**Background**
Small workshops cast resin and silicone and stabilise wood. They need a rectangular vacuum degassing chamber for a row of cups or one long blank. The user loads it, pumps it down, watches the foam rise and collapse, shuts off the pump, holds the vacuum, vents and unloads. It stands on a bench under a wall shelf.

**Goals**
- Take pieces up to 950 x 300 x 200 mm, and 40 kg in all.
- Bring every cup to within 450 mm of the mouth for unloading.
- Catch resin that foams over, and let it be cleaned out.
- Give a clear view inside at least 80 mm across.
- Show the vacuum during the hold as well, with the pump shut off and its hose removed.
- Close by hand with no more than 100 N and no tools.
- Vent without blowing on the cups.

**Constraints**
- Working pressure is down to 30 mbar absolute, and the chamber is never pressurised. Steel parts need a factor of at least 1.5 on yield with 1.013 bar outside and full vacuum inside.
- The customer's pump draws 340 l/min. It should reach 50 mbar within 3 minutes.
- Shut and empty, the chamber may gain at most 10 mbar an hour.
- The pump hose ends in a G1/2 male thread.
- The bench gives 1,350 mm of length and 650 mm of width, with 600 mm below the shelf. The closed chamber must fit with all its fittings.
- Empty mass is at most 150 kg.
- The bench may be up to 10 mm out of level.
- It works at 10 to 40 °C, in air and resin vapour, with no heating.
- Volume is 100 a year. The aim is a production cost below 1,500 euros, with little money tied up in tooling.

---

**A flat box against the atmosphere**

The air sets the sizes here, not the cups. At 0.1013 MPa, every flat wall carries about ten tonnes per square metre. A 950 x 300 x 200 mm piece needs a body of about 500 x 340 x 1,150 mm, once there is room for a seal and something for the load to slide on.

I first try a plain shell. Treated as a closed rectangular tube, it sees a corner moment of about 1,590 N·mm per mm of length. Keeping 1.5 on the yield of S235 takes 7.8 mm of plate, so 8 mm in stock. That shell alone weighs about 118 kg and takes the chamber to about 164 kg, over the limit.

So I use 4.76 mm plate and put four frames of 9.53 mm plate inside, 230 mm apart. The wall now spans from frame to frame: 0.1013 x 230² / 12 = 447 N·mm per mm, divided by 4.76² / 6, gives 118 MPa, a factor of 2.0. That takes both ends as clamped, which the end bays are not. If seal frame and rear wall let the wall's edges turn freely, the wall, running on over the frames as a beam of five spans, would reach 0.105 x 0.1013 x 230² / (4.76² / 6) = 149 MPa at the outer frames, still a factor of 1.6. Shell and frames together weigh about 84 kg.

Each frame collects 0.1013 x 230 = 23 N/mm of roof load, which gives about 290 N·m at mid-span. Its top member is only 28.7 mm deep and would reach about 220 MPa alone. Stitch-welded to the roof, with some 150 mm of plate working alongside it, it drops to about 93 MPa. The stitches are therefore structural.

Stainless plate would need no paint, but at this weight of steel it doesn't fit 1,500 euros. I take S235, powder-coated inside and out, which is acceptable at tens of millibars. Of the welded parts, only the ports, hinge lugs and keepers are stainless, because they are left bare all over.

**Which side opens**

A lid on top would load easily, but it can't lift under a shelf 600 mm above the bench. It would also carry about 58 kN. A door at one end carries 0.1013 x 442 x 292 = 13 kN and lets a long blank slide straight in.

No latch should carry that 13 kN. The air presses the door inwards anyway, so the latches only give the seal its first squeeze. The seal is a hollow nitrile cord, 8 mm outside and 4 mm inside, in a groove 7.5 wide and 6 deep. Latched, the door stands 1 mm off the frame and the cord is squeezed 12%. Under vacuum the door lands on the steel and the squeeze stops at 25%. A solid cord would overfill this groove (50 mm² into 45) and need a much harder push; the hollow one fills 84%.

The door must be free to move that last millimetre, so the hinge lugs have slots with 1 mm of float. With round holes the pivots would take part of the air load. Eye bolts with nuts on both sides of the door's ears set the gap on the hinge side.

The door is 9.53 mm plate, milled to 7 mm where it meets the seal. As a plain plate over the 420 x 270 opening it sees about 41 MPa, perhaps twice that beside the window. It needs its four ribs for another reason. Hinges and latches hold only the two sides, while the seal pushes along top and bottom as well. An unribbed door would bow about 0.4 mm over the seal's width, out of a first squeeze of 1 mm. Ribs 30 mm high make it about ten times stiffer.

**Latches that pass centre**

Each of two toggles draws a U-bolt over a keeper on the side wall. I allow 400 N of pull per latch, an estimate until the seal is measured. The cross pin sits 23 mm from the lever's pivot and stops about 4 degrees past centre, so the seal's push holds the lever shut. The last millimetre of draw falls within about 20 degrees of centre, where the pull has an arm of at most 5.6 mm. With the hand 85 mm out, that is 400 x 5.6 / 85 = 26 N. Nuts on the U-bolt set its reach.

**Reaching the back cup**

A fixed shelf would leave the last cup more than a metre inside. Telescopic runners would put greased steel balls in resin vapour. I use a folded steel tray on two acetal glides at the mouth, with two acetal rollers at its tail in J-shaped rails. It draws out 750 mm, and the rails' lips hold the tail down.

With 40 kg spread evenly and the tray's own weight, 480 N in all, the glides carry 480 x 546 / 340 = 770 N and the rollers 290 N upwards. The tray sees about 43 MPa over the glides. If all 40 kg stood in the middle of its front edge, these would rise to about 1,390 N, 910 N and 110 MPa. The tray's 50 mm walls and welded corners hold about 17 litres of spill, and PTFE lets cured resin peel off. Lifting the front takes two stops over the glides, and the tray comes out for cleaning.

**Window, gauge and valve**

The pane is toughened glass, 117 x 8 mm, on the air side of its O-ring, so vacuum seats it. It lands on a 3 mm acetal foot, which squeezes the 4 mm O-ring 25% and keeps glass off steel. Bending stress is about 1.2 x 0.1013 x 55.5² / 8² = 6 MPa.

The gauge gets its own port, because on the pump line it would lose its reading when the valve shuts. The valve is a bought G1/2 ball valve, and the hose screws into its top. Below the roof its nipple ends blind, with a cross hole that sends venting air sideways. No screw hole pierces the vacuum wall; the latch screws lie outside the seal.

**Making a hundred a year**

Laser cutting, bending and welding need no special dies at this volume. The shell is one bent plate with a separate floor, so both long seams lie underneath and can be welded from both sides. The frames have tabs that fit slots in the rails, which spaces and squares them as one cage. Sealing faces, the window's seat and its thread are cut after welding, since welding would pull them out of true. Ports, pins, rollers and rings are turned. The latch grips are printed, because two hundred a year won't pay for a mould. Gauge, valve, glass, seals, feet and fasteners are bought.

Ports, seal frame and floor go into the shell first. The cage slides in from the rear and is stitched, and the rear wall closes the box. Bosses, lugs and keepers follow, then machining, leak test and coating. The door is welded, machined and coated separately, then glazed. Feet, seal, glides and tray go in before the door is hung. The latches' levers and loops, the gauge and the valve come last.

**Against the brief**

- Piece size: met. The tray is 1,076 x 336 mm inside, with 255 mm of headroom. 40 kg: met, at about 110 MPa in the tray with all of it in the middle of the front edge.
- Reach: met. The rearmost cup is about 365 mm inside the seal face.
- Spill and cleaning: met, with 17 litres and a tray that lifts out.
- View: met, 96 mm.
- Vacuum reading during the hold: met.
- Closing force: 26 N estimated, to be tested.
- Gentle venting: to be tested.
- Factor on yield: met by calculation for the wall, which is lowest at 1.6. The frames rely on their stitches, which still have to be sized.
- Pump-down: 180 x ln(1013 / 50) / 340 = 1.6 minutes for an ideal pump; to be tested.
- Leak rate: to be tested.
- Hose thread: met, G1/2 female.
- Space: met. Closed, it is about 1,219 long, 557 wide and 503 high over grip, ears and valve lever.
- Mass: met, about 130 kg.
- Levelling: met. The feet go 10 mm in and 3 mm out.
- Temperature and vapour: seals and coating to be tested with the customer's resins.
- Cost: not costed. Mild steel, no moulds and bought fittings serve it.

Some weak spots stay open. The latches have no safety catch, and their loops go slack under vacuum while the air holds the door; each lever needs a catch. The door has no buffer, so its ears can strike the side wall when it is thrown open; one must be added to stop it sooner. Neither is in the model yet. The back third of the tray stays inside.

design.py (build123d, millimetres) builds the pieces and their assembly, and ends with product, the parts list, where each made piece names the folder of its shop programs. Its other words: bodies: what moves as one, the first standing still; joins: how the copies of a body hold; joints: a tree, each at 0 in the pose drawn; after: joints that move first; holds_by: the pair that keeps a setting, or hand, or load; stops: copies that meet at the end of a range; followers: pushed along until they touch; order: each copy with the way it comes from, and how far; show: about six seconds of the product at work; comes_out: pulls right out; pushed: stays until it is moved on; carries: the load of its use; yearly: how many are made in a year; spec: the ratings, loads, sizes and flows of such a product; turn: leaves its place by turning; fills: oil, gas, sand, potting or vacuum in a vessel, not drawn. Part 1 of 2:

FILE: design.py
"""Rectangular vacuum degassing chamber: 180 litres, ribbed door with a window, two toggle latches."""
from math import asin, cos, degrees, hypot, radians, sin, tan

from build123d import *


# Stock plate
SHEET, RAIL_SHEET, WALL, LUG_PLATE, PLATE = 1.9, 3.04, 4.76, 6.35, 9.53

# ISO 4032 nuts of hinges and feet
M10, M10_PITCH, M10_FLATS, M10_NUT = 10, 1.5, 16, 8.4

# Shell; y = 0 is its front edge
WIDTH, HEIGHT, LENGTH, UNDERSIDE = 500, 340, 1150, 62
MIDDLE, ROOF = UNDERSIDE + HEIGHT / 2, UNDERSIDE + HEIGHT
SHELL_LENGTH = LENGTH - 8  # the rear wall stands out, for an open corner weld that fuses right through
SHELL_BEND = 5  # the tightest inside radius in this plate
FLOOR_SEAMS, SEAM_NOTCH = 440, 6  # both long seams lie underneath; the inner frames clear their beads
ROOT_GAP = 1.5  # at the long seams, and beside and over the frames
WELD_GAP = 0.2  # round the ports and the window ring, and at the shelf's corners
NIBS, NIB = 5, 8  # on each edge of the floor: they set the root gap, and melt into the tacks
FRAMES, FRAME_PITCH = 4, 230  # inner frames carry the air's load on the walls
OPENING = (420, 270, 20)  # width, height and corner radius in every frame
SILL = MIDDLE - OPENING[1] / 2

# Shelf: a closed tray of 17 litres; it slides on two glides at the mouth, and its tail rolls in two rails
SHELF_WIDTH, SHELF_LENGTH, SHELF_LIP, SHELF_PULL, SHELF_CORNER = 340, 1080, 50, 20, 8
SHELF_TRAVEL, SHELF_PLAY = 750, 1
AXLE, AXLE_LENGTH, AXLE_TAP, AXLE_TAP_DEPTH, AXLE_DRILL, AXLE_DRILL_DEPTH = 12.7, 352, 6, 13, 5, 17
ROLLER_D, ROLLER_WIDTH, ROLLER_CHAMFER, ROLLER_RECESS, ROLLER_PLAY = 50, 16, 3, 14, 0.2  # the chamfer clears the rail's bends
JOURNAL_D, JOURNAL, JOURNAL_THREAD = 8, 10, 11  # ISO 7379 shoulder screws
RAIL_LENGTH, RAIL_FOOT, RAIL_LIP = LENGTH - PLATE, 50, 20
RAIL_HEIGHT = ROLLER_D + SHELF_PLAY + 2 * RAIL_SHEET
RAIL_X = AXLE_LENGTH / 2 + ROLLER_WIDTH + SHELF_PLAY + RAIL_SHEET
TRACK_X = 158  # line of the glides' screws, the shelf's stops and the frames' tabs
TAB_WIDTH, TAB_HEIGHT = 10, 2
RAIL_SLOT = (PLATE + 0.6, TAB_WIDTH + 0.3)  # over the tabs, these space and square the frames
GLIDE_LENGTH, GLIDE_WIDTH, GLIDE_HEIGHT, GLIDE_BED, GLIDE_CHEEK, GLIDE_FLARE = 50, 25, 18, 10, 4, (3, 10)
GLIDE_Y, GLIDE_SCREWS, GLIDE_HOLE, GLIDE_RECESS, GLIDE_SEAT = 50, 28, 4.5, 8.5, 5
GLIDE_SIDE = SHELF_WIDTH / 2 + SHELF_PLAY - TRACK_X
STOP_LENGTH, STOP_WIDTH, STOP_HEIGHT, STOP_RAMP = 40, 15.875, 6.35, 30
SHELF_RELEASE = 1.6  # degrees by which the front is lifted, to take the stops over the glides
FRAME_PLACES = [RAIL_LENGTH / 2 + FRAME_PITCH * (n - (FRAMES - 1) / 2) for n in range(FRAMES)]
RAIL_LEVEL = SILL + RAIL_SHEET
SHELF_LEVEL, AXLE_Y, AXLE_Z = RAIL_LEVEL + GLIDE_BED, RAIL_LENGTH - ROLLER_D / 2, RAIL_LEVEL + ROLLER_D / 2

# Door seal: squeezed 12% by the latches, 25% when vacuum lays the door on the frame
SEAL_FACE, DOOR_GAP = -6, 1
SEAL_FRAME, SEAL_FRAME_STOCK = 10, 12.7
CORD, CORD_BORE, SEAL_OFFSET = 8, 4, 11  # a hollow cord, so far outside the opening
GROOVE_WIDTH, GROOVE_DEPTH = 7.5, 6  # pinches the cord, which fills 84% of it

# Door
DOOR_EDGE = 7  # what is left of the plate once the sealing band is milled flat
DOOR_FRONT = SEAL_FACE - DOOR_GAP - DOOR_EDGE
EAR_RADIUS, EAR_BLEND, EAR_HOLE = 15, 14, 11
RIB_LENGTH, RIB_HEIGHT, RIB_END, RIB_TAPER, RIB_PITCH = 370, 30, 17, 55, 80
RIB_LEVELS = [MIDDLE + RIB_PITCH * n for n in (2, 1, -1, -2)]

# Window; depths count from the ring's front face
RING_D, RING_PROUD, RETAINER_BORE, RETAINER_BEVEL = 130, 5, 110, 2
RING_FLANGE, RING_LENGTH, APERTURE = 150, 24, 96
RETAINER_D, RETAINER_PITCH, RETAINER_LENGTH, RING_THREAD = 124, 1.5, 7, 9  # M124 x 1.5
NOTCHES, NOTCH_WIDTH, NOTCH_DEPTH, NOTCH_END = 6, 4, 2.5, 58  # for a peg spanner
PANE_D, PANE, PANE_PLAY, PANE_POCKET, PANE_WASHER = 117, 8, 1.2, 122, 1.5
LINER_D, LINER_LENGTH, LINER_BORE, LINER_FOOT = 121.4, 11.8, 111, 3  # the foot leaves the O-ring squeezed 25%
PANE_SEAL, PANE_CORD, SEAT_LIP = 100, 4, 2.2  # the lip holds the O-ring against the air, clear of the glass
PANE_BACK = RETAINER_LENGTH + PANE_WASHER + PANE
PANE_SEAT = PANE_BACK + LINER_FOOT

# Turned pieces
RELIEF, RELIEF_OVER = 2.5, 0.4  # thread reliefs: width, and diameter over the thread
THREAD_LEAD, EDGE_BREAK = 1.2, 0.4

# Ports: ISO 228 G1/4 with the EN 837 washer seat, and ISO 228 G1/2
PORT_X, PORT_Y = 130, 100
G14, G14_PITCH, G12, G12_PITCH = 13.16, 1.337, 20.96, 1.814
SOCKET_D, SOCKET_HEIGHT = 19, 18.5  # a little low, so that a spanner gets onto the gauge's square
SOCKET_SPIGOT, SOCKET_INSIDE, SOCKET_DEPTH, SOCKET_BORE = 16, 10, 11.5, 5.5
NIPPLE_HEIGHT, NIPPLE_BORE, NIPPLE_NECK, NIPPLE_RELIEF = 13, 14, 18.2, 3  # goes 11.5 into the valve
NIPPLE_SPIGOT, NIPPLE_SHOULDER, NIPPLE_LAND_D, NIPPLE_LAND = 27, 1, 20.8, 1  # the washer's seat lifts the valve off the roof
DIFFUSER_D, DIFFUSER_LENGTH, DIFFUSER_END, DIFFUSER_HOLE = 31, 23, 3, 12.5  # turns vented air along the roof, off the cups
DIFFUSER_TOP = -NIPPLE_SHOULDER - WALL
DIFFUSER_Z = DIFFUSER_TOP - 13
PORT_SEAL = 1.5  # copper washers, picked from 1 to 2.5 thick to face gauge and valve forward
GAUGE_D, GAUGE_STEM, GAUGE_CENTRE, GAUGE_FRONT, GAUGE_DEPTH = 63, 11, 35, 17, 27
BEZEL_LIP, DIAL_D, DIAL_DEPTH, SCALE_D, DIAL_SWEEP, POINTER_ANGLE = 1.5, 58, 6, 51, 270, 35
GAUGE_Z = ROOF + SOCKET_HEIGHT - SOCKET_DEPTH + PORT_SEAL + GAUGE_STEM + GAUGE_CENTRE
VALVE_LENGTH, VALVE_THREAD, VALVE_SEAT, VALVE_HEX, BALL_D, STEM_D = 51, 12.5, 13.5, 26, 24, 8
VALVE_NECK, HANDLE_ROOT, HANDLE_OUT, HANDLE_TOP, HANDLE_WIDTH = 28, 36, 54, 73, 14
HANDLE_CRANK = [(-HANDLE_ROOT, 8), (-HANDLE_OUT, 24)]
VALVE_Z = ROOF + NIPPLE_SHOULDER + PORT_SEAL + VALVE_LENGTH / 2

# Hinges: DIN 444 eye bolts M10 between welded lugs
HINGE_OUT, HINGE_Y, HINGE_PITCH = 20, 32, 120
HINGE_X = -WIDTH / 2 - HINGE_OUT
HINGE_LEVELS = [MIDDLE + HINGE_PITCH * n for n in (1, 0, -1)]
EYE_D, EYE_WIDTH, EYE_LENGTH = 20, 12, 60
WASHER_BORE, WASHER_D, EAR_WASHER_D, WASHER = 10.5, 20, 25, 2
LUG_RADIUS, LUG_TAPER, LUG_HOLE, LUG_PLAY = 14, 20, 10.3, 0.8
HINGE_SHOULDER, HINGE_THREAD, HINGE_WASHER = 30, 13, 1.6  # ISO 7379: plain through both lugs, and its nut can't clamp them
HINGE_FLOAT = 1  # slots let vacuum draw the door in without loading the pivots
LUG_BELOW, LUG_ABOVE = -EYE_WIDTH / 2 - WASHER - LUG_PLATE, EYE_WIDTH / 2 + WASHER + LUG_PLAY
DOOR_SWING = 186  # the ears meet the wall

# Latches; places count from the lever's pivot
LATCH_OUT, LATCH_PROUD, LATCH_SPAN = 14, 13, 240
LATCH_X, LATCH_Y = WIDTH / 2 + LATCH_OUT, DOOR_FRONT - LATCH_PROUD
LATCH_LEVELS = {"upper": MIDDLE + LATCH_SPAN / 2, "lower": MIDDLE - LATCH_SPAN / 2}
CRANK, LEVER_RADIUS, LEVER_STOP, LEVER_SWING = 23, 8, 19, 90
LEVER_KNEE, TANG_START, TANG_END, TANG_Y, TANG = 36, 70, 92, 36, 7
FORK_FLOOR, FORK_WIDTH = 7, 2 * SHEET + 0.5
BASE_LENGTH, BASE_FLANGE, BASE_CORNER, BASE_HOLE, BASE_EAR, BASE_HEEL = 29, 16, 4, 4.5, 6.5, 7.5
BASE_BEND, BASE_PIVOT_HOLE = 3, 5.2
BASE_ROOT = LATCH_PROUD - SHEET - BASE_BEND
BASE_SCREWS_X, BASE_SCREW_Z = (-20, -35), 10  # tapped through the door, outside the seal
LATCH_SCREWS = [(LATCH_X + x, z + side * BASE_SCREW_Z) for z in LATCH_LEVELS.values() for side in (1, -1) for x in BASE_SCREWS_X]
PIVOT_D, PIVOT_GROOVE, PIN_PLAY, CLIP = 5, 4, 0.05, 0.7
PIVOT_HEAD_D, PIVOT_HEAD, PIVOT_LENGTH = 8, 1.2, 12
CROSS_PIN_D, CROSS_PIN_LENGTH, CROSS_PIN_FLATS, CROSS_PIN_ROUND, CROSS_PIN_GROOVE = 9, 37, 7, 16, 6
CLIP_GROOVE, CLIP_SEAT = CLIP + 0.1, PLATE / 2 + 0.1  # DIN 6799 clips keep both pins in the lever
LOOP_ROD, LOOP_HOLE, LOOP_SPAN, LOOP_BEND, LOOP_TAIL, LOOP_THREAD = 4, 4.3, 26, 5, 10, 22
HOOK_OUT, HOOK_Y, HOOK_SLOT = 10, 54, 4.5  # puts the cross pin 4 degrees past centre
HOOK_PLAY = 0.15
LOOP_SWING = 257  # swung right round, the U-bolt meets the grip
LOOP_REACH = hypot(LATCH_OUT - HOOK_OUT, HOOK_Y + CRANK)
KEEPER_LENGTH, KEEPER_WIDTH, KEEPER_HEIGHT, KEEPER_END, KEEPER_NOSE, KEEPER_HOLES = 32, 16, 15, 6.5, 3, 20
GRIP_LENGTH, GRIP_THICK, GRIP_HEIGHT, GRIP_END, GRIP_TONGUE, GRIP_PLAY = 24, 12, 21, 5, 3, 0.6

# Feet
FOOT_X, FOOT_INSET = 200, 45
FOOT_PLACES = [(x, y) for y in (FOOT_INSET, LENGTH - FOOT_INSET) for x in (-FOOT_X, FOOT_X)]
PAD_D, PAD_RIM, PAD_HEIGHT, PAD_HOLES, FOOT_HEIGHT = 68, 9, 17, 43, 52
BOSS_D, BOSS_LENGTH, BOSS_THREAD, BOSS_RECESS = 22, 23, 14, 12
FOOT_TRAVEL = (FOOT_HEIGHT - UNDERSIDE, BOSS_LENGTH)  # right in, right out; levelling uses 10 mm in and 3 mm out
FOOT_NUT_TRAVEL = UNDERSIDE - BOSS_LENGTH - M10_NUT - PAD_HEIGHT

UP = (Align.CENTER, Align.CENTER, Align.MIN)
DOWN = (Align.CENTER, Align.CENTER, Align.MAX)


def loop_lean(lever):
    """Angle of the U-bolt to the wall while its end slides on the keeper."""
    return degrees(asin((LATCH_OUT - HOOK_OUT + CRANK * sin(radians(lever))) / LOOP_REACH))


def grown(outline, by):
    width, height, radius = outline
    return width + 2 * by, height + 2 * by, radius + by


SHELL_OUTLINE = (WIDTH, HEIGHT, SHELL_BEND + WALL)
SHELL_INSIDE = grown(SHELL_OUTLINE, -WALL)
SEAL_LINE = grown(OPENING, SEAL_OFFSET)
GROOVE_INSIDE, GROOVE_OUTSIDE = grown(SEAL_LINE, -GROOVE_WIDTH / 2), grown(SEAL_LINE, GROOVE_WIDTH / 2)
DOOR_FIELD = grown(OPENING, -5)  # left standing inside the milled sealing band


def make_shell():
    with BuildPart() as shell:
        with BuildSketch(Plane.XZ):
            RectangleRounded(*SHELL_OUTLINE)
            RectangleRounded(*SHELL_INSIDE, mode=Mode.SUBTRACT)
            with Locations((0, -HEIGHT / 2)):
                Rectangle(FLOOR_SEAMS + ROOT_GAP, 4 * WALL, mode=Mode.SUBTRACT)
        extrude(amount=-SHELL_LENGTH)
        for x, spigot in ((-PORT_X, SOCKET_SPIGOT), (PORT_X, NIPPLE_SPIGOT)):
            with Locations((x, PORT_Y, HEIGHT / 2)):
                Hole(spigot / 2 + WELD_GAP, WALL)
    return shell.part


def make_floor():
    with BuildPart() as floor:
        with BuildSketch():
            Rectangle(FLOOR_SEAMS - ROOT_GAP, SHELL_LENGTH)
            with GridLocations(0, (SHELL_LENGTH - NIB) / (NIBS - 1), 1, NIBS):
                Rectangle(FLOOR_SEAMS + ROOT_GAP, NIB)
        extrude(amount=WALL)
    return floor.part


def frame_outline():
    width, height, radius = SHELL_INSIDE
    with BuildSketch() as outline, Locations((0, -ROOT_GAP / 2)):
        RectangleRounded(width - 2 * ROOT_GAP, height - ROOT_GAP, radius - ROOT_GAP)
    return outline.sketch


def make_rear_wall():
    with BuildPart() as wall:
        with BuildSketch():
            add(frame_outline())
        extrude(amount=PLATE)
    return wall.part


def make_inner_frame():
    with BuildPart() as frame:
        with BuildSketch():
            add(frame_outline())
            RectangleRounded(*OPENING, mode=Mode.SUBTRACT)
            with Locations((0, -OPENING[1] / 2)), GridLocations(2 * TRACK_X, 0, 2, 1):
                Rectangle(TAB_WIDTH, 2 * TAB_HEIGHT)
            with Locations((0, WALL - HEIGHT / 2)), GridLocations(FLOOR_SEAMS, 0, 2, 1):
                Circle(SEAM_NOTCH, mode=Mode.SUBTRACT)
        extrude(amount=PLATE)
    return frame.part


def make_seal_frame():
    with BuildPart() as frame:
        with BuildSketch():
            add(frame_outline())
            RectangleRounded(*OPENING, mode=Mode.SUBTRACT)
        extrude(amount=SEAL_FRAME)
        with BuildSketch(Plane.XY.offset(SEAL_FRAME)):
            RectangleRounded(*GROOVE_OUTSIDE)
            RectangleRounded(*GROOVE_INSIDE, mode=Mode.SUBTRACT)
        extrude(amount=-GROOVE_DEPTH, mode=Mode.SUBTRACT)
    return frame.part


def make_door_seal():
    with BuildPart() as seal:
        with BuildSketch(mode=Mode.PRIVATE) as line:
            RectangleRounded(*SEAL_LINE)
        path = line.sketch.wire()
        with BuildSketch(Plane(path @ 0, z_dir=path % 0)):
            Circle(CORD / 2)
            Circle(CORD_BORE / 2, mode=Mode.SUBTRACT)
        sweep(path=path)
    return seal.part


def channel(width, height, thick=SHEET):
    """Section of a sheet bent to a U, its back on the x axis."""
    with BuildSketch() as section:
        with Locations((0, height)):
            RectangleRounded(width, 2 * height, 2 * thick)
            RectangleRounded(width - 2 * thick, 2 * (height - thick), thick, mode=Mode.SUBTRACT)
        split(bisect_by=Plane.XZ.offset(-height))
    return section.sketch


def make_shelf():
    """Four walls, the front one folded out as a pull."""
    seam, front = SHEET + WELD_GAP, SHEET - SHELF_LENGTH / 2
    with BuildPart() as shelf:
        with BuildSketch(Plane.YZ):
            with Locations((front - SHELF_PULL, SHELF_LIP + 2 * SHEET)):
                add(channel(2 * SHELF_PULL, SHELF_LIP / 2), rotation=180)
                Rectangle(SHELF_PULL, SHELF_LIP, align=Align.MAX, mode=Mode.SUBTRACT)
        extrude(amount=SHELF_WIDTH / 2 - seam, both=True)
        fillet(shelf.edges().filter_by(Axis.Z).group_by(Axis.Y)[0], SHELF_CORNER)
        for plane, across, along in ((Plane.YZ, SHELF_LENGTH, SHELF_WIDTH), (Plane.XZ, SHELF_WIDTH, SHELF_LENGTH)):
            extrude(plane * channel(across, SHELF_LIP), along / 2 - seam, both=True)
        with GridLocations(SHELF_WIDTH, SHELF_LENGTH, 2, 2):  # bend reliefs, which the corner welds fill
            Box(4 * SHEET, 4 * SHEET, 4 * SHEET, mode=Mode.SUBTRACT)
    return shelf.part


def make_shelf_rail():
    """Lies on its back; it is tapped at both ends, and so serves either side."""
    with BuildPart() as rail:
        with BuildSketch(Plane.XZ):
            add(channel(RAIL_HEIGHT, RAIL_FOOT, RAIL_SHEET))
            with Locations((0, RAIL_LIP)):
                Rectangle(RAIL_HEIGHT, RAIL_FOOT, align=Align.MIN, mode=Mode.SUBTRACT)
        extrude(amount=RAIL_LENGTH / 2, both=True)
        with BuildSketch(Plane.YZ), Locations((0, RAIL_X - TRACK_X)):
            with GridLocations(FRAME_PITCH, 0, FRAMES, 1):
                Rectangle(*RAIL_SLOT)
            with GridLocations(RAIL_LENGTH - 2 * GLIDE_Y, 0, 2, 1), GridLocations(GLIDE_SCREWS, 0, 2, 1):
                Circle(4 / 2)
        extrude(amount=-RAIL_HEIGHT, mode=Mode.SUBTRACT)
    return rail.part


def make_shelf_glide():
    """The shelf lies on its bed, and its flared cheek guides the side."""
    end, back, (flare, lead) = GLIDE_LENGTH / 2, GLIDE_SIDE + GLIDE_CHEEK, GLIDE_FLARE
    with BuildPart() as glide:
        with Locations((back, 0)):
            Box(GLIDE_WIDTH, GLIDE_LENGTH, GLIDE_BED, align=(Align.MAX, Align.CENTER, Align.MIN))
        with BuildSketch():
            Polygon((back, -end), (back, end), (GLIDE_SIDE + flare, end), (GLIDE_SIDE, end - lead), (GLIDE_SIDE, lead - end),
                    (GLIDE_SIDE + flare, -end), align=None)
        extrude(amount=GLIDE_HEIGHT)
        with Locations((0, 0, GLIDE_BED)), GridLocations(0, GLIDE_SCREWS, 1, 2):
            CounterBoreHole(GLIDE_HOLE / 2, GLIDE_RECESS / 2, GLIDE_BED - GLIDE_SEAT)
    return glide.part


def make_shelf_stop():
    """Its square end meets the glide; its ramp rides over it on the way in."""
    with BuildPart() as stop:
        with BuildSketch(Plane.YZ):
            Polygon((0, 0), (0, -STOP_HEIGHT), (STOP_LENGTH - STOP_HEIGHT / tan(radians(STOP_RAMP)), -STOP_HEIGHT), (STOP_LENGTH, 0),
                    align=None)
        extrude(amount=STOP_WIDTH / 2, both=True)
    return stop.part


def make_shelf_axle():
    with BuildPart() as axle:
        Box(AXLE_LENGTH, AXLE, AXLE)
        with Locations(*axle.faces().filter_by(Axis.X)):
            Hole(AXLE_TAP / 2, AXLE_TAP_DEPTH)
            Hole(AXLE_DRILL / 2, AXLE_DRILL_DEPTH)
    return axle.part


def make_shelf_roller():
    with BuildPart() as roller:
        Cylinder(ROLLER_D / 2, ROLLER_WIDTH, align=DOWN)
        chamfer(roller.edges().sort_by(Axis.Z)[-1], ROLLER_CHAMFER)
        CounterBoreHole((JOURNAL_D + ROLLER_PLAY) / 2, ROLLER_RECESS / 2, ROLLER_WIDTH - JOURNAL + ROLLER_PLAY)
    return roller.part


def door_outline():
    with BuildSketch() as outline:
        RectangleRounded(WIDTH, HEIGHT, 2)
        with Locations([(-WIDTH / 2, z - MIDDLE) for z in HINGE_LEVELS]):
            SlotCenterToCenter(2 * HINGE_OUT, 2 * EAR_RADIUS)
        hinge_edge = outline.vertices().filter_by_position(Axis.X, -WIDTH / 2 - 1, -WIDTH / 2 + 1)
        fillet(hinge_edge.sort_by(Axis.Y)[1:-1], EAR_BLEND)
        with Locations([(HINGE_X, z - MIDDLE) for z in HINGE_LEVELS]):
            Circle(EAR_HOLE / 2, mode=Mode.SUBTRACT)
        Circle(RING_D / 2 + WELD_GAP, mode=Mode.SUBTRACT)
    return outline.sketch


def make_door():
    with BuildPart() as door:
        extrude(door_outline(), -PLATE)
        with BuildSketch(Plane.XY.offset(-DOOR_EDGE)):  # sealing band
            Rectangle(2 * WIDTH, 2 * HEIGHT)
            RectangleRounded(*DOOR_FIELD, mode=Mode.SUBTRACT)
        extrude(amount=-PLATE, mode=Mode.SUBTRACT)
        with Locations([(x, z - MIDDLE) for x, z in LATCH_SCREWS]):
            Hole(4 / 2)
    return door.part


def make_rib():
    with BuildPart() as rib:
        with BuildSketch() as outline:
            end, knee = RIB_LENGTH / 2, RIB_LENGTH / 2 - RIB_TAPER
            Polygon((-end, 0), (end, 0), (end, RIB_END), (knee, RIB_HEIGHT), (-knee, RIB_HEIGHT), (-end, RIB_END), align=None)
            fillet(outline.vertices().group_by(Axis.Y)[1], 4)
            fillet(outline.vertices().group_by(Axis.Y)[-1], 100)
        extrude(amount=WALL)
    return rib.part


def make_window_ring():
    with BuildPart() as ring:
        Cylinder(RING_D / 2, RING_LENGTH, align=DOWN)
        chamfer(ring.edges().sort_by(Axis.Z)[-1], EDGE_BREAK)
        with Locations((0, 0, -RING_LENGTH)):  # the flange takes the weld, on the vacuum side
            Cylinder(RING_FLANGE / 2, RING_LENGTH - RING_PROUD - PLATE, align=UP)
        Hole(APERTURE / 2)
        Hole(PANE_POCKET / 2, PANE_SEAT - SEAT_LIP)
        Hole(RETAINER_D / 2, RING_THREAD)
        with Locations((0, 0, -RING_THREAD)):
            Cylinder((RETAINER_D + RELIEF_OVER) / 2, RELIEF, align=UP, mode=Mode.SUBTRACT)
        with BuildSketch(Plane.XY.offset(-PANE_SEAT)):
            Circle(PANE_POCKET / 2)
            Circle(PANE_SEAL / 2, mode=Mode.SUBTRACT)
        extrude(amount=SEAT_LIP, mode=Mode.SUBTRACT)
    return ring.part


def make_retainer():
    with BuildPart() as retainer:
        Cylinder(RETAINER_D / 2, RETAINER_LENGTH, align=DOWN)
        chamfer(retainer.edges().sort_by(Axis.Z)[0], THREAD_LEAD)
        CounterSinkHole(RETAINER_BORE / 2, RETAINER_BORE / 2 + RETAINER_BEVEL, counter_sink_angle=90)
        with BuildSketch():
            with PolarLocations(RETAINER_BORE / 2, NOTCHES):
                SlotCenterToCenter(2 * NOTCH_END - RETAINER_BORE, NOTCH_WIDTH)
        extrude(amount=-NOTCH_DEPTH, mode=Mode.SUBTRACT)
    return retainer.part


def make_pane():
    with BuildPart() as pane:
        Cylinder(PANE_D / 2, PANE, align=UP)
        chamfer(pane.edges().filter_by(GeomType.CIRCLE), 0.5)
    return pane.part


def make_pane_liner():
    """Keeps the glass off the steel; the glass lands on its foot, which so sets the O-ring's squeeze."""
    with BuildPart() as liner:
        Cylinder(LINER_D / 2, LINER_LENGTH, align=DOWN)
        CounterBoreHole(LINER_BORE / 2, (PANE_D + PANE_PLAY) / 2, LINER_LENGTH - LINER_FOOT)
    return liner.part


def make_pane_washer():
    return make_washer(RETAINER_BORE, PANE_D, PANE_WASHER)


def make_hinge_lug():
    with BuildPart() as lug:
        with BuildSketch():
            with BuildLine():
                nose = CenterArc((0, 0), LUG_RADIUS, 90 + LUG_TAPER, 180 - 2 * LUG_TAPER)
                foot = LUG_RADIUS / cos(radians(LUG_TAPER)) + HINGE_OUT * tan(radians(LUG_TAPER))
                Polyline(nose @ 0, (HINGE_OUT, foot), (HINGE_OUT, -foot), nose @ 1)
            make_face()
            with Locations((0, HINGE_FLOAT / 2)):
                SlotCenterToCenter(HINGE_FLOAT, LUG_HOLE, rotation=90, mode=Mode.SUBTRACT)
        extrude(amount=LUG_PLATE)
    return lug.part


def make_gauge_socket():
    with BuildPart() as socket:
        Cylinder(SOCKET_D / 2, SOCKET_HEIGHT, align=DOWN)
        chamfer(socket.edges().sort_by(Axis.Z)[-1], EDGE_BREAK)
        Cylinder(SOCKET_SPIGOT / 2, SOCKET_HEIGHT + SOCKET_INSIDE, align=DOWN)
        CounterBoreHole(SOCKET_BORE / 2, G14 / 2, SOCKET_DEPTH)
        with Locations((0, 0, -SOCKET_DEPTH)):
            Cylinder((G14 + RELIEF_OVER) / 2, RELIEF, align=UP, mode=Mode.SUBTRACT)
    return socket.part


def make_valve_nipple():
    """The origin is on the shoulder that the valve's washer lies on."""
    with BuildPart() as nipple:
        Cylinder(NIPPLE_LAND_D / 2, NIPPLE_LAND, align=UP)
        Cylinder(NIPPLE_NECK / 2, NIPPLE_LAND + NIPPLE_RELIEF, align=UP)
        with Locations((0, 0, NIPPLE_HEIGHT)):
            Cylinder(G12 / 2, NIPPLE_HEIGHT - NIPPLE_LAND - NIPPLE_RELIEF, align=DOWN)
        chamfer(nipple.edges().sort_by(Axis.Z)[-1], THREAD_LEAD)
        Cylinder(NIPPLE_SPIGOT / 2, -DIFFUSER_TOP, align=DOWN)
        with Locations((0, 0, DIFFUSER_TOP)):
            Cylinder(DIFFUSER_D / 2, DIFFUSER_LENGTH, align=DOWN)
        with Locations((0, 0, NIPPLE_HEIGHT)):
            Hole(NIPPLE_BORE / 2, NIPPLE_HEIGHT - DIFFUSER_TOP + DIFFUSER_LENGTH - DIFFUSER_END)
        with Locations(Plane.YZ), Locations((0, DIFFUSER_Z)):
            Hole(DIFFUSER_HOLE / 2)
    return nipple.part


def make_foot_boss():
    with BuildPart() as boss:
        Cylinder(BOSS_D / 2, BOSS_LENGTH, align=DOWN)
        CounterBoreHole(M10 / 2, BOSS_RECESS / 2, BOSS_LENGTH - BOSS_THREAD)
    return boss.part


def bracket_web():
    """Its front edge stops the shut lever, the heel of its ear the open one."""
    right, left = -LATCH_OUT, -LATCH_OUT - BASE_LENGTH
    neck, throat = (right + 4, -BASE_EAR), (right, BASE_ROOT - 1.2)
    with BuildSketch() as web:
        Polygon((left, BASE_ROOT), (left, -LEVER_STOP), (right - 2, -LEVER_STOP), neck, (BASE_EAR, -BASE_EAR),
                (BASE_EAR, 1), (FORK_FLOOR, BASE_HEEL - 3), (FORK_FLOOR, BASE_HEEL), throat, (right, BASE_ROOT), align=None)
        for corner, radius in (((BASE_EAR, -BASE_EAR), BASE_EAR), (neck, 3), (throat, 1)):
            fillet(web.vertices().sort_by_distance(corner)[0], radius)
    return web.sketch


def make_upper_bracket():
    """Two brackets, back to back, are the base of a latch."""
    with BuildPart() as bracket:
        with BuildSketch(Plane.YZ.offset(-LATCH_OUT - BASE_LENGTH)) as angle:
            Polygon((0, 0), (LATCH_PROUD, 0), (LATCH_PROUD, BASE_FLANGE), (LATCH_PROUD - SHEET, BASE_FLANGE),
                    (LATCH_PROUD - SHEET, SHEET), (0, SHEET), align=None)
            fillet(angle.vertices().sort_by_distance((LATCH_PROUD - SHEET, SHEET))[0], BASE_BEND)
            fillet(angle.vertices().sort_by_distance((LATCH_PROUD, 0))[0], BASE_BEND + SHEET)
        extrude(amount=BASE_LENGTH)
        fillet(bracket.edges().filter_by(Axis.Y).group_by(Axis.Z)[-1], BASE_CORNER)
        extrude(bracket_web(), SHEET)
        Hole(BASE_PIVOT_HOLE / 2)
        with Locations(Plane.XZ.offset(-LATCH_PROUD)), Locations([(x, BASE_SCREW_Z) for x in BASE_SCREWS_X]):
            Hole(BASE_HOLE / 2)
    return bracket.part


def make_lower_bracket():
    return mirror(make_upper_bracket(), Plane.XY)


def lever_outline():
    r, front = LEVER_RADIUS, -CRANK - LEVER_RADIUS
    tang_front, tang_back = -TANG_Y - TANG / 2, -TANG_Y + TANG / 2
    with BuildSketch() as outline:
        Polygon((r, r), (-r, r), (-r, -LEVER_STOP), (-LEVER_KNEE, -LEVER_STOP), (-TANG_START, tang_back), (-TANG_END, tang_back),
                (-TANG_END, tang_front), (-TANG_START, tang_front), (-LEVER_KNEE, front), (r, front), align=None)
        for corner, radius in (((r, r), 6), ((-r, r), 6), ((-r, -LEVER_STOP), 5), ((r, front), r), ((-LEVER_KNEE, front), 20)):
            fillet(outline.vertices().sort_by_distance(corner)[0], radius)
    return outline.sketch


def make_latch_lever():
    with BuildPart() as lever:
        extrude(lever_outline(), PLATE / 2, both=True)
        Hole(PIVOT_D / 2)
        with Locations((0, -CRANK)):
            Hole(CROSS_PIN_D / 2)
        with Locations((0, -FORK_FLOOR)):
            Box(2 * LEVER_RADIUS, 2 * LEVER_RADIUS, FORK_WIDTH, align=(Align.CENTER, Align.MIN, Align.CENTER), mode=Mode.SUBTRACT)
    return lever.part


def make_latch_grip():
    """Stands on its closed end; the lever's tang enters from above."""
    with BuildPart() as grip:
        Box(GRIP_HEIGHT, GRIP_THICK, GRIP_LENGTH, align=UP)
        fillet(grip.edges().filter_by(Axis.Z), 1)
        chamfer(grip.faces().sort_by(Axis.Z)[-1].edges(), 0.5)
        Box(PLATE, GRIP_THICK / 2, GRIP_LENGTH + GRIP_TONGUE, align=(Align.CENTER, Align.MIN, Align.MIN))
        with Locations((0, 0, GRIP_END)):
            Box(PLATE + GRIP_PLAY, TANG + GRIP_PLAY, GRIP_LENGTH, align=UP, mode=Mode.SUBTRACT)
    return grip.part


def make_pivot_pin():
    with BuildPart() as pin:
        Cylinder(PIVOT_HEAD_D / 2, PIVOT_HEAD, align=UP)
        Cylinder((PIVOT_D - PIN_PLAY) / 2, PIVOT_LENGTH, align=DOWN)
        chamfer(pin.edges().sort_by(Axis.Z)[0], EDGE_BREAK)
        with BuildSketch(Plane.XY.offset(-PLATE / 2 - CLIP_SEAT)):
            Circle(PIVOT_D)
            Circle(PIVOT_GROOVE / 2, mode=Mode.SUBTRACT)
        extrude(amount=-CLIP_GROOVE, mode=Mode.SUBTRACT)
    return pin.part


def make_cross_pin():
    with BuildPart() as pin:
        Cylinder((CROSS_PIN_D - PIN_PLAY) / 2, CROSS_PIN_LENGTH / 2, align=UP)
        chamfer(pin.edges().sort_by(Axis.Z)[-1], EDGE_BREAK)
        with BuildSketch(Plane.XY.offset(CLIP_SEAT)):
            Circle(CROSS_PIN_D)
            Circle(CROSS_PIN_GROOVE / 2, mode=Mode.SUBTRACT)
        extrude(amount=CLIP_GROOVE, mode=Mode.SUBTRACT)
        with BuildSketch(Plane.XY.offset(CROSS_PIN_ROUND / 2)):  # flats for the nuts
            with GridLocations(0, CROSS_PIN_FLATS + CROSS_PIN_D, 1, 2):
                Rectangle(CROSS_PIN_D, CROSS_PIN_D)
        extrude(amount=CROSS_PIN_LENGTH, mode=Mode.SUBTRACT)
        with Locations(Plane.XZ), Locations((0, LOOP_SPAN / 2)):
            Hole(LOOP_HOLE / 2)
        mirror(about=Plane.XY)
    return pin.part


def make_u_bolt():
    side = LOOP_SPAN / 2
    with BuildPart() as bolt:
        with BuildLine(Plane.YZ):
            FilletPolyline((-LOOP_TAIL, side), (LOOP_REACH, side), (LOOP_REACH, -side), (-LOOP_TAIL, -side), radius=LOOP_BEND)
        with BuildSketch(Plane.XZ.offset(LOOP_TAIL)), Locations((0, side)):
            Circle(LOOP_ROD / 2)
        sweep()
    return bolt.part


def keeper_cheek():
    end, ledge = KEEPER_LENGTH / 2, HOOK_OUT - HOOK_SLOT / 2
    with BuildSketch() as cheek:
        Polygon((-end, 0), (end, 0), (end, KEEPER_END), (KEEPER_NOSE, ledge), (KEEPER_NOSE, KEEPER_HEIGHT),
                (-end / 2, KEEPER_HEIGHT), (-end, KEEPER_END), align=None)
        fillet(cheek.vertices().group_by(Axis.Y)[-1], 2)
        with Locations((-LOOP_ROD / 2 - HOOK_PLAY, HOOK_OUT)):
            SlotOverall(end, HOOK_SLOT, align=(Align.MIN, Align.CENTER), mode=Mode.SUBTRACT)
    return cheek.sketch


def make_keeper():
    """A channel with a hook in each cheek, welded to the wall along both bends."""
    with BuildPart() as keeper:
        with BuildSketch(Plane.XZ):
            add(channel(KEEPER_WIDTH, KEEPER_HEIGHT))
        extrude(amount=KEEPER_LENGTH / 2, both=True)
        extrude(Plane.YZ * keeper_cheek(), KEEPER_WIDTH, both=True, mode=Mode.INTERSECT)
        with GridLocations(0, KEEPER_HOLES, 1, 2):
            Hole(BASE_HOLE / 2)
    return keeper.part


def make_gauge_case():
    """The origin is the middle of the bezel's face; the stem points to -y."""
    with BuildPart() as case:
        Cylinder(GAUGE_D / 2, 7, align=DOWN)
        Cylinder(GAUGE_D / 2 - 1.5, GAUGE_DEPTH, align=DOWN)
        rims = case.edges().filter_by(GeomType.CIRCLE).sort_by(Axis.Z)
        fillet([rims[0], rims[-1]], 2.5)
        Hole(DIAL_D / 2 - 1.5, BEZEL_LIP)
        with Locations((0, 0, -BEZEL_LIP)):
            Cylinder(DIAL_D / 2, DIAL_DEPTH + 1 - BEZEL_LIP, align=DOWN, mode=Mode.SUBTRACT)
        with Locations(Location((0, -GAUGE_CENTRE, -GAUGE_FRONT), (90, 0, 0))):
            Box(14, 14, 8, align=DOWN)
            Cylinder(G14 / 2, GAUGE_STEM, align=UP)
            Cylinder(5 / 2, GAUGE_STEM + 2, align=UP)
            Hole(3 / 2, GAUGE_STEM + 2)
    return case.part


def make_gauge_dial():
    with BuildPart() as dial:
        Cylinder(DIAL_D / 2, 1, align=DOWN)
        Hole(1.05)
        with BuildSketch():
            for ticks, length, width in ((11, 6, 0.7), (51, 3, 0.3)):
                with PolarLocations((SCALE_D - length) / 2, ticks, 90 - DIAL_SWEEP / 2, DIAL_SWEEP, endpoint=True):
                    Rectangle(length, width)
        extrude(amount=-0.3, mode=Mode.SUBTRACT)
    return dial.part


def make_gauge_pointer():
    with BuildPart() as pointer:
        with BuildSketch(Plane.XY.offset(1)):
            Polygon((-1, -9), (1, -9), (0.3, 24), (-0.3, 24), align=None)
            with Locations((0, 0), (0, -8)):
                Circle(2.5)
        extrude(amount=0.6)
        Cylinder(1, 2)
    return pointer.part


def make_gauge_glass():
    with BuildPart() as glass:
        Cylinder(DIAL_D / 2 - 0.2, 2, align=DOWN)
    return glass.part


def make_valve_body():
    end = VALVE_LENGTH / 2
    with BuildPart() as body:
        with BuildSketch():
            RegularPolygon(VALVE_HEX / 2, 6, major_radius=False)
            Circle(VALVE_HEX / 2 + 1.3, mode=Mode.INTERSECT)
        extrude(amount=end, both=True)
        with BuildSketch(Plane.XZ) as belly:
            Polygon((0, -15), (16.5, -15), (16.5, -10), (15, -6), (15, 10), (0, 13), align=None)
            fillet(belly.vertices().filter_by_position(Axis.X, 1, end), 1.5)
        revolve(axis=Axis.Z)
        with BuildSketch(Plane.YZ), Locations((0, 1.5)):  # a forged pad on each side
            RectangleRounded(10, 13, 1)
        extrude(amount=15.5, both=True)
        with BuildSketch(Plane.XZ):  # neck, with a stop lug for each end of the quarter turn
            Circle(9)
            with Locations((4.5, -9), Location((-9, 4.5), 90)):
                Rectangle(3, 6)
        extrude(amount=VALVE_NECK)
        with Locations(Plane.XZ):
            Cylinder(6.5, HANDLE_ROOT - 1.1, align=UP)
            Cylinder(STEM_D / 2 + 0.03, HANDLE_ROOT, align=UP, mode=Mode.SUBTRACT)
        Sphere(BALL_D / 2 + 0.03, mode=Mode.SUBTRACT)
        with Locations((0, 0, end), Location((0, 0, -end), (180, 0, 0))):
            CounterBoreHole(NIPPLE_BORE / 2, G12 / 2, VALVE_THREAD)
            Hole(18.6 / 2, VALVE_SEAT)
    return body.part


def handle_strip(line, thick, width, top):
    """A cranked strip with a round tip, along a line of (y, z)."""
    with BuildPart() as strip:
        with BuildSketch(Plane.YZ):
            with BuildLine():
                FilletPolyline(*line, (-HANDLE_OUT, top), radius=2.5)
            trace(line_width=thick)
        extrude(amount=width / 2, both=True)
        fillet(strip.edges().filter_by(Axis.Y).group_by(Axis.Z)[-1], width / 2 - 0.5)
    return strip.part


def make_valve_lever():
    # Ball, stem, nut and lever are four parts, and the ball turns between PTFE seats
    with BuildPart() as lever:
        Sphere(BALL_D / 2)
        with Locations(Plane.XZ):
            Cylinder(STEM_D / 2, HANDLE_ROOT + 9, align=UP)
        Hole(NIPPLE_BORE / 2)
        add(handle_strip([(-HANDLE_ROOT, -12), *HANDLE_CRANK], 2, HANDLE_WIDTH, HANDLE_TOP - 1))
        with BuildSketch(Plane.XZ.offset(HANDLE_ROOT)), Locations((0, -11)):  # stop tab
            Rectangle(6, 2)
        extrude(amount=VALVE_NECK - HANDLE_ROOT - 5)
        with BuildSketch(Plane.XZ.offset(HANDLE_ROOT)):  # stem nut
            RegularPolygon(6, 6, major_radius=False)
        extrude(amount=7)
    return lever.part


def make_valve_sleeve():
    knee, shoulder = map(Vector, HANDLE_CRANK)
    with BuildPart() as sleeve:
        add(handle_strip([knee + (shoulder - knee) / 4, shoulder], 4, HANDLE_WIDTH + 2, HANDLE_TOP))
        add(handle_strip(HANDLE_CRANK, 2, HANDLE_WIDTH, HANDLE_TOP - 1), mode=Mode.SUBTRACT)
    return sleeve.part


def make_foot():
    with BuildPart() as foot:
        with BuildSketch(Plane.XZ) as pad:
            Polygon((0, 0), (PAD_D / 2, 0), (PAD_D / 2, PAD_RIM), (7, PAD_HEIGHT), (0, PAD_HEIGHT), align=None)
            fillet(pad.vertices().group_by(Axis.X)[-1], 1)
        revolve(axis=Axis.Z)
        Cylinder(M10 / 2, FOOT_HEIGHT, align=UP)
        with GridLocations(PAD_HOLES, 0, 2, 1):
            Hole(8.5 / 2)
    return foot.part


def make_eye_bolt():
    with BuildPart() as bolt:
        Sphere(EYE_D / 2)
        Box(EYE_D, EYE_D, EYE_WIDTH, mode=Mode.INTERSECT)
        with Locations(Plane.XZ):
            Cylinder(M10 / 2, EYE_LENGTH, align=UP)
        chamfer(bolt.edges().sort_by(Axis.Y)[0], 0.6)
        Hole((M10 + 0.1) / 2)
    return bolt.part


def hexagon(flats, height):
    with BuildPart() as head:
        Cylinder(flats / 2 / cos(radians(30)), height, align=UP)
        chamfer(head.edges().filter_by(GeomType.CIRCLE), flats / 16)
        with BuildSketch():
            RegularPolygon(flats / 2, 6, major_radius=False)
        extrude(amount=height, mode=Mode.INTERSECT)
    return head.part


def make_nut(d, flats, height):
    with BuildPart() as nut:
        add(hexagon(flats, height))
        Hole(d / 2)
    return nut.part


def make_lock_nut(d, flats, height, collar):
    with BuildPart() as nut:
        add(hexagon(flats, height))
        with Locations((0, 0, height)):
            Cone(0.47 * flats, 0.4 * flats, collar, align=UP)
        Hole(d / 2)
    return nut.part


def shoulder_screw(d, shoulder, thread_d, thread_length, head_d, head):
    with BuildPart() as screw:
        Cylinder(head_d / 2, head, align=UP)
        Cylinder((d - PIN_PLAY) / 2, shoulder, align=DOWN)
        Cylinder(thread_d / 2, shoulder + thread_length, align=DOWN)
        rims = screw.edges().sort_by(Axis.Z)
        chamfer([rims[0], rims[-1]], 0.6)
        with BuildSketch(Plane.XY.offset(head)):
            RegularPolygon(d / 4, 6, major_radius=False)
        extrude(amount=-0.6 * head, mode=Mode.SUBTRACT)
    return screw.part


def make_hinge_bolt():
    return shoulder_screw(M10, HINGE_SHOULDER, 8, HINGE_THREAD, 16, 7)


def make_roller_screw():
    return shoulder_screw(JOURNAL_D, JOURNAL, AXLE_TAP, JOURNAL_THREAD, 13, 5.5)


def make_button_screw():
    with BuildPart() as screw:
        Cylinder(7.6 / 2, 2.2, align=UP)
        fillet(screw.edges().sort_by(Axis.Z)[-1], 1.9)
        Cylinder(4 / 2, 8, align=DOWN)
        with BuildSketch(Plane.XY.offset(2.2)):
            RegularPolygon(2.5 / 2, 6, major_radius=False)
        extrude(amount=-1.3, mode=Mode.SUBTRACT)
    return screw.part


def make_washer(bore, outside, thick):
    with BuildPart() as washer:
        Cylinder(outside / 2, thick, align=UP)
        Hole(bore / 2)
    return washer.part


def make_clip(groove, outside):
    with BuildPart() as clip:
        with BuildSketch():
            Circle(outside / 2)
            Circle(groove / 2, mode=Mode.SUBTRACT)
            Rectangle(outside, 0.7 * groove, align=(Align.MIN, Align.CENTER), mode=Mode.SUBTRACT)
        extrude(amount=CLIP)
    return clip.part


def make_pane_seal():
    with BuildPart() as seal:
        Torus((PANE_SEAL + PANE_CORD) / 2, PANE_CORD / 2)
    return seal.part

if __name__ == "__main__":
    FORWARD, BACKWARD, FLIPPED = Rot(90, 0, 0), Rot(-90, 0, 0), Rot(180, 0, 0)
    nut, washer = make_nut(M10, M10_FLATS, M10_NUT), make_washer(WASHER_BORE, WASHER_D, WASHER)
    window = Pos(0, DOOR_FRONT - RING_PROUD, MIDDLE) * FORWARD
    gauge = Pos(-PORT_X, PORT_Y - GAUGE_FRONT, GAUGE_Z) * FORWARD
    valve = Pos(PORT_X, PORT_Y, VALVE_Z)
    sides = [Rot(0, 0, 0), Rot(0, 0, 180)]
    glides = [Pos(0, GLIDE_Y, RAIL_LEVEL) * side * Pos(TRACK_X, 0) for side in sides]
    axle = Pos(0, AXLE_Y, AXLE_Z)
    axle_ends = [axle * side * Pos(AXLE_LENGTH / 2, 0) * Rot(0, 90, 0) for side in sides]
    hinges = [Pos(HINGE_X, HINGE_Y, z) for z in HINGE_LEVELS]
    hinge_heads = [hinge * Pos(0, 0, LUG_ABOVE + LUG_PLATE) for hinge in hinges]
    hinge_ends = [head * Pos(0, 0, -HINGE_SHOULDER) * FLIPPED for head in hinge_heads]
    ear_faces = [Pos(HINGE_X, y, z) * way for y, way in ((DOOR_FRONT, FORWARD), (DOOR_FRONT + DOOR_EDGE, BACKWARD)) for z in HINGE_LEVELS]
    latches = [Pos(LATCH_X, LATCH_Y, z) for z in LATCH_LEVELS.values()]
    loops = [latch * Pos(0, -CRANK) * Rot(0, 0, loop_lean(0)) for latch in latches]
    legs = [loop * Pos(0, 0, z) for loop in loops for z in (LOOP_SPAN / 2, -LOOP_SPAN / 2)]
    assembly = Compound(children=[
        Pos(0, 0, MIDDLE) * make_shell(),  # Shell-1
        Pos(0, SHELL_LENGTH / 2, UNDERSIDE) * make_floor(),  # Floor-1
        Pos(0, LENGTH, MIDDLE) * FORWARD * make_rear_wall(),  # Rear wall-1
        *[Pos(0, y + PLATE / 2, MIDDLE) * FORWARD * make_inner_frame() for y in FRAME_PLACES],  # Inner frame
        Pos(0, SEAL_FACE + SEAL_FRAME, MIDDLE) * FORWARD * make_seal_frame(),  # Seal frame-1
        Pos(0, SEAL_FACE + GROOVE_DEPTH - CORD / 2, MIDDLE) * FORWARD * make_door_seal(),  # Door seal-1
        *[Pos(0, RAIL_LENGTH / 2, SILL + RAIL_HEIGHT / 2) * side * Pos(RAIL_X, 0) * Rot(0, -90, 0) * make_shelf_rail() for side in sides],  # Shelf rail
        *[glide * make_shelf_glide() for glide in glides],  # Shelf glide
        *[glide * Pos(0, end * GLIDE_SCREWS / 2, GLIDE_SEAT) * make_button_screw() for glide in glides for end in (1, -1)],  # Glide screw
        Pos(0, AXLE_Y - (AXLE + SHELF_LENGTH) / 2, SHELF_LEVEL) * make_shelf(),  # Shelf-1
        *[Pos(x, GLIDE_Y + GLIDE_LENGTH / 2 + SHELF_TRAVEL, SHELF_LEVEL) * make_shelf_stop() for x in (TRACK_X, -TRACK_X)],  # Shelf stop
        axle * make_shelf_axle(),  # Shelf axle-1
        *[end * Pos(0, 0, ROLLER_WIDTH + ROLLER_PLAY / 2) * make_shelf_roller() for end in axle_ends],  # Shelf roller
        *[end * Pos(0, 0, JOURNAL) * make_roller_screw() for end in axle_ends],  # Roller screw
        *[Pos(x, y, UNDERSIDE) * make_foot_boss() for x, y in FOOT_PLACES],  # Foot boss
        *[Pos(x, y, UNDERSIDE - BOSS_LENGTH) * FLIPPED * nut for x, y in FOOT_PLACES],  # Foot nut
        *[Pos(x, y) * make_foot() for x, y in FOOT_PLACES],  # Foot
        Pos(0, DOOR_FRONT, MIDDLE) * FORWARD * make_door(),  # Door-1
        *[Pos(0, DOOR_FRONT, z + WALL / 2) * FLIPPED * make_rib() for z in RIB_LEVELS],  # Rib
        window * make_window_ring(),  # Window ring-1
        window * Pos(0, 0, PANE_CORD / 2 - PANE_SEAT) * make_pane_seal(),  # Pane seal-1
        window * Pos(0, 0, -PANE_BACK) * make_pane(),  # Pane-1
        window * Pos(0, 0, LINER_LENGTH - PANE_SEAT) * make_pane_liner(),  # Pane liner-1
        window * Pos(0, 0, PANE - PANE_BACK) * make_pane_washer(),  # Pane washer-1
        window * make_retainer(),  # Retainer-1
        *[hinge * Pos(0, 0, z) * make_hinge_lug() for hinge in hinges for z in (LUG_ABOVE, LUG_BELOW)],  # Hinge lug
        *[hinge * make_eye_bolt() for hinge in hinges],  # Eye bolt
        *[hinge * Pos(0, 0, z) * washer for hinge in hinges for z in (EYE_WIDTH / 2, LUG_BELOW + LUG_PLATE)],  # Thrust washer
        *[head * make_hinge_bolt() for head in hinge_heads],  # Hinge bolt
        *[end * make_washer(8.4, 16, HINGE_WASHER) for end in hinge_ends],  # Hinge washer
        *[end * Pos(0, 0, HINGE_WASHER) * make_lock_nut(8, 13, 6.8, 2.4) for end in hinge_ends],  # Lock nut
        *[face * make_washer(WASHER_BORE, EAR_WASHER_D, WASHER) for face in ear_faces],  # Ear washer
        *[face * Pos(0, 0, WASHER) * nut for face in ear_faces],  # Ear nut
        *[latch * make_upper_bracket() for latch in latches],  # Upper bracket
        *[latch * make_lower_bracket() for latch in latches],  # Lower bracket
        *[Pos(x, DOOR_FRONT - SHEET, z) * FORWARD * make_button_screw() for x, z in LATCH_SCREWS],  # Latch screw
        *[latch * make_latch_lever() for latch in latches],  # Latch lever
        *[latch * Pos(-TANG_END - GRIP_END, -TANG_Y) * Rot(0, 90, 0) * make_latch_grip() for latch in latches],  # Latch grip
        *[latch * Pos(0, 0, PLATE / 2) * make_pivot_pin() for latch in latches],  # Pivot pin
        *[latch * FLIPPED * Pos(0, 0, CLIP_SEAT) * make_clip(PIVOT_GROOVE, 9) for latch in latches],  # Pivot clip
        *[loop * make_cross_pin() for loop in loops],  # Cross pin
        *[loop * Pos(0, 0, z) * make_clip(CROSS_PIN_GROOVE, 12) for loop in loops for z in (CLIP_SEAT, -CLIP_SEAT - CLIP)],  # Cross pin clip
        *[loop * make_u_bolt() for loop in loops],  # U-bolt
        *[leg * Pos(0, CROSS_PIN_FLATS / 2) * BACKWARD * make_nut(4, 7, 3.2) for leg in legs],  # U-bolt nut
        *[leg * Pos(0, -CROSS_PIN_FLATS / 2) * FORWARD * make_lock_nut(4, 7, 3.2, 1.8) for leg in legs],  # U-bolt lock nut
        *[latch * Pos(-LATCH_OUT, HOOK_Y) * Rot(0, 90, 0) * make_keeper() for latch in latches],  # Keeper
        Pos(-PORT_X, PORT_Y, ROOF + SOCKET_HEIGHT) * make_gauge_socket(),  # Gauge socket-1
        Pos(-PORT_X, PORT_Y, ROOF + SOCKET_HEIGHT - SOCKET_DEPTH) * make_washer(5.2, 9.5, PORT_SEAL),  # Gauge seal-1
        gauge * make_gauge_case(),  # Gauge case-1
        gauge * Pos(0, 0, -DIAL_DEPTH) * make_gauge_dial(),  # Gauge dial-1
        gauge * Pos(0, 0, -DIAL_DEPTH) * Rot(0, 0, -POINTER_ANGLE) * make_gauge_pointer(),  # Gauge pointer-1
        gauge * Pos(0, 0, -DIAL_DEPTH) * make_washer(SCALE_D + 2, DIAL_D, 3),  # Gauge gasket-1
        gauge * Pos(0, 0, -BEZEL_LIP) * make_gauge_glass(),  # Gauge glass-1
        Pos(PORT_X, PORT_Y, ROOF + NIPPLE_SHOULDER) * make_valve_nipple(),  # Valve nipple-1
        Pos(PORT_X, PORT_Y, ROOF + NIPPLE_SHOULDER) * make_washer(21, 26, PORT_SEAL),  # Valve seal-1
        valve * make_valve_body(),  # Valve body-1
        valve * make_valve_lever(),  # Valve lever-1
        valve * make_valve_sleeve(),  # Valve sleeve-1
    ])


def copies(name, count, batch=1):
    """Names of a piece's copies; batch 2 is the next so many."""
    return [f"{name}-{(batch - 1) * count + n + 1}" for n in range(count)]


def made(name, material, finish, **more):
    return {name: {"folder": name.lower().replace(" ", "_").replace("-", "_"), "material": material, "finish": finish, **more}}


def thread(male, d, pitch, start, end):
    return {"male": male, "d": d, "pitch": pitch, "from": start, "to": end}


def put(names, way, travel):
    return {"put": names, "from": way, "travel": travel}


def unlatch(lever, aside=0):
    """Both levers raised, their loops lying on the keepers or swung aside."""
    loop = round(loop_lean(lever) - loop_lean(0) - lever - aside, 1)
    return {f"{side} {joint}": angle for side in LATCH_LEVELS for joint, angle in (("lever", lever), ("loop", loop))}


STEEL, HARD_STEEL, STAINLESS, ACETAL = "mild steel S235", "steel C45", "stainless steel 304", "acetal (POM)"
BLACK, BRIGHT, RED = "#2e2e30 paint", "zinc steel", "#d8282e plastic"
GAUGE = "vacuum gauge 63 mm, -1 to 0 bar, class 1.6, G1/4 bottom entry"
VALVE = "brass ball valve G1/2 female, full bore, PTFE seats, with lever"
LEFT, RIGHT, FRONT, REAR, BELOW, ABOVE = [-1, 0, 0], [1, 0, 0], [0, -1, 0], [0, 1, 0], [0, 0, -1], [0, 0, 1]
LOOP_REAR = [-sin(radians(loop_lean(0))), cos(radians(loop_lean(0))), 0]
LOOP_FRONT = [-part for part in LOOP_REAR]
LATCHES = [(n + 1, side, z) for n, (side, z) in enumerate(LATCH_LEVELS.items())]
FEET = [(n + 1, x, y) for n, (x, y) in enumerate(FOOT_PLACES)]
FOOT_IN, FOOT_OUT, NUT_DOWN = [round(360 * travel / M10_PITCH) for travel in (*FOOT_TRAVEL, FOOT_NUT_TRAVEL)]
BULKHEADS = ["Seal frame-1", *copies("Inner frame", FRAMES), "Rear wall-1"]
VACUUM_WALL = ["Shell-1", "Floor-1", *BULKHEADS, "Door-1", "Window ring-1", "Pane-1", "Gauge socket-1", "Valve nipple-1"]
SHELF = ["Shelf-1", "Shelf axle-1", *copies("Shelf stop", 2), *copies("Roller screw", 2)]
ROLLERS = [(1, RIGHT), (2, LEFT)]
UNLATCHED, DOOR_OPEN = unlatch(LEVER_SWING, aside=50), {"door": 110}
VENTED = DIAL_SWEEP / 2 - POINTER_ANGLE

product = {
    "name": "Rectangular vacuum degassing chamber",
    "yearly": 100,
    "pieces": {
        **made("Shell", STEEL, BLACK),
        **made("Floor", STEEL, BLACK),
        **made("Rear wall", STEEL, BLACK),
        **made("Inner frame", STEEL, BLACK),
        **made("Seal frame", STEEL, BLACK),
        **made("Shelf", STEEL, BLACK),  # with its stops and axle it is coated in black PTFE, not powder
        **made("Shelf stop", STEEL, BLACK),
        **made("Shelf axle", STEEL, BLACK),
        **made("Shelf roller", ACETAL, "black plastic"),
        **made("Shelf glide", ACETAL, "black plastic"),
        **made("Shelf rail", STEEL, BLACK),
        **made("Foot boss", STEEL, BLACK, threads=[thread(False, M10, M10_PITCH, [0, 0, BOSS_THREAD - BOSS_LENGTH], [0, 0, -BOSS_LENGTH])]),
        **made("Door", STEEL, BLACK),
        **made("Rib", STEEL, BLACK),
        **made("Window ring", STEEL, BLACK, threads=[thread(False, RETAINER_D, RETAINER_PITCH, [0, 0, 0], [0, 0, RELIEF - RING_THREAD])]),
        **made("Retainer", STEEL, BLACK, threads=[thread(True, RETAINER_D, RETAINER_PITCH, [0, 0, 0], [0, 0, -RETAINER_LENGTH])]),
        **made("Pane liner", ACETAL, "black plastic"),
        **made("Pane washer", ACETAL, "black plastic"),
        **made("Hinge lug", STAINLESS, "stainless steel"),
        **made("Upper bracket", HARD_STEEL, BRIGHT),
        **made("Lower bracket", HARD_STEEL, BRIGHT),
        **made("Latch lever", STEEL, BRIGHT),
        **made("Latch grip", "PETG", RED),
        **made("Pivot pin", "stainless steel 17-4PH", "stainless steel"),
        **made("Cross pin", "stainless steel 17-4PH", "stainless steel"),
        **made("U-bolt", "bolt steel 23MnB4", BRIGHT),
        **made("Keeper", STAINLESS, "stainless steel"),
        **made("Gauge socket", STAINLESS, "stainless steel"),
        **made("Valve nipple", STAINLESS, "stainless steel"),
        "Door seal": {"bought": "endless hollow NBR cord ring, cord 8 x 4 mm, 60 Shore A", "material": "rubber NBR", "finish": "black rubber"},
        "Pane": {"bought": "toughened glass disc 117 x 8, cut to size", "material": "glass", "finish": "clear"},
        "Pane seal": {"bought": "ORING 100x4", "material": "rubber FKM"},
        # Only the pad is plastic; the stud is blackened steel
        "Foot": {"bought": "levelling foot M10, steel stud, polyamide pad with two anchor holes", "finish": "black plastic", "grams": 90,
                 "threads": [thread(True, M10, M10_PITCH, [0, 0, PAD_HEIGHT], [0, 0, FOOT_HEIGHT])]},
        "Foot nut": {"bought": "ISO4032 M10"},
        "Eye bolt": {"bought": "eye bolt DIN 444 LB M10x60, class 8.8, threaded to the eye", "material": "steel", "finish": BRIGHT,
                     "threads": [thread(True, M10, M10_PITCH, [0, -EYE_D, 0], [0, -EYE_LENGTH, 0])]},
        "Hinge bolt": {"bought": "shoulder screw ISO 7379, shoulder 10 x 30, thread M8, zinc flake", "material": "steel", "finish": BRIGHT,
                       "threads": [thread(True, 8, 1.25, [0, 0, -HINGE_SHOULDER], [0, 0, -HINGE_SHOULDER - HINGE_THREAD])]},
        "Thrust washer": {"bought": "NYLON M10"},
        "Hinge washer": {"bought": "ISO7089 M8"},
        "Lock nut": {"bought": "ISO7040 M8"},
        "Ear washer": {"bought": "penny washer 10.5 x 25 x 2", "material": "steel", "finish": BRIGHT},
        "Ear nut": {"bought": "ISO4032 M10"},
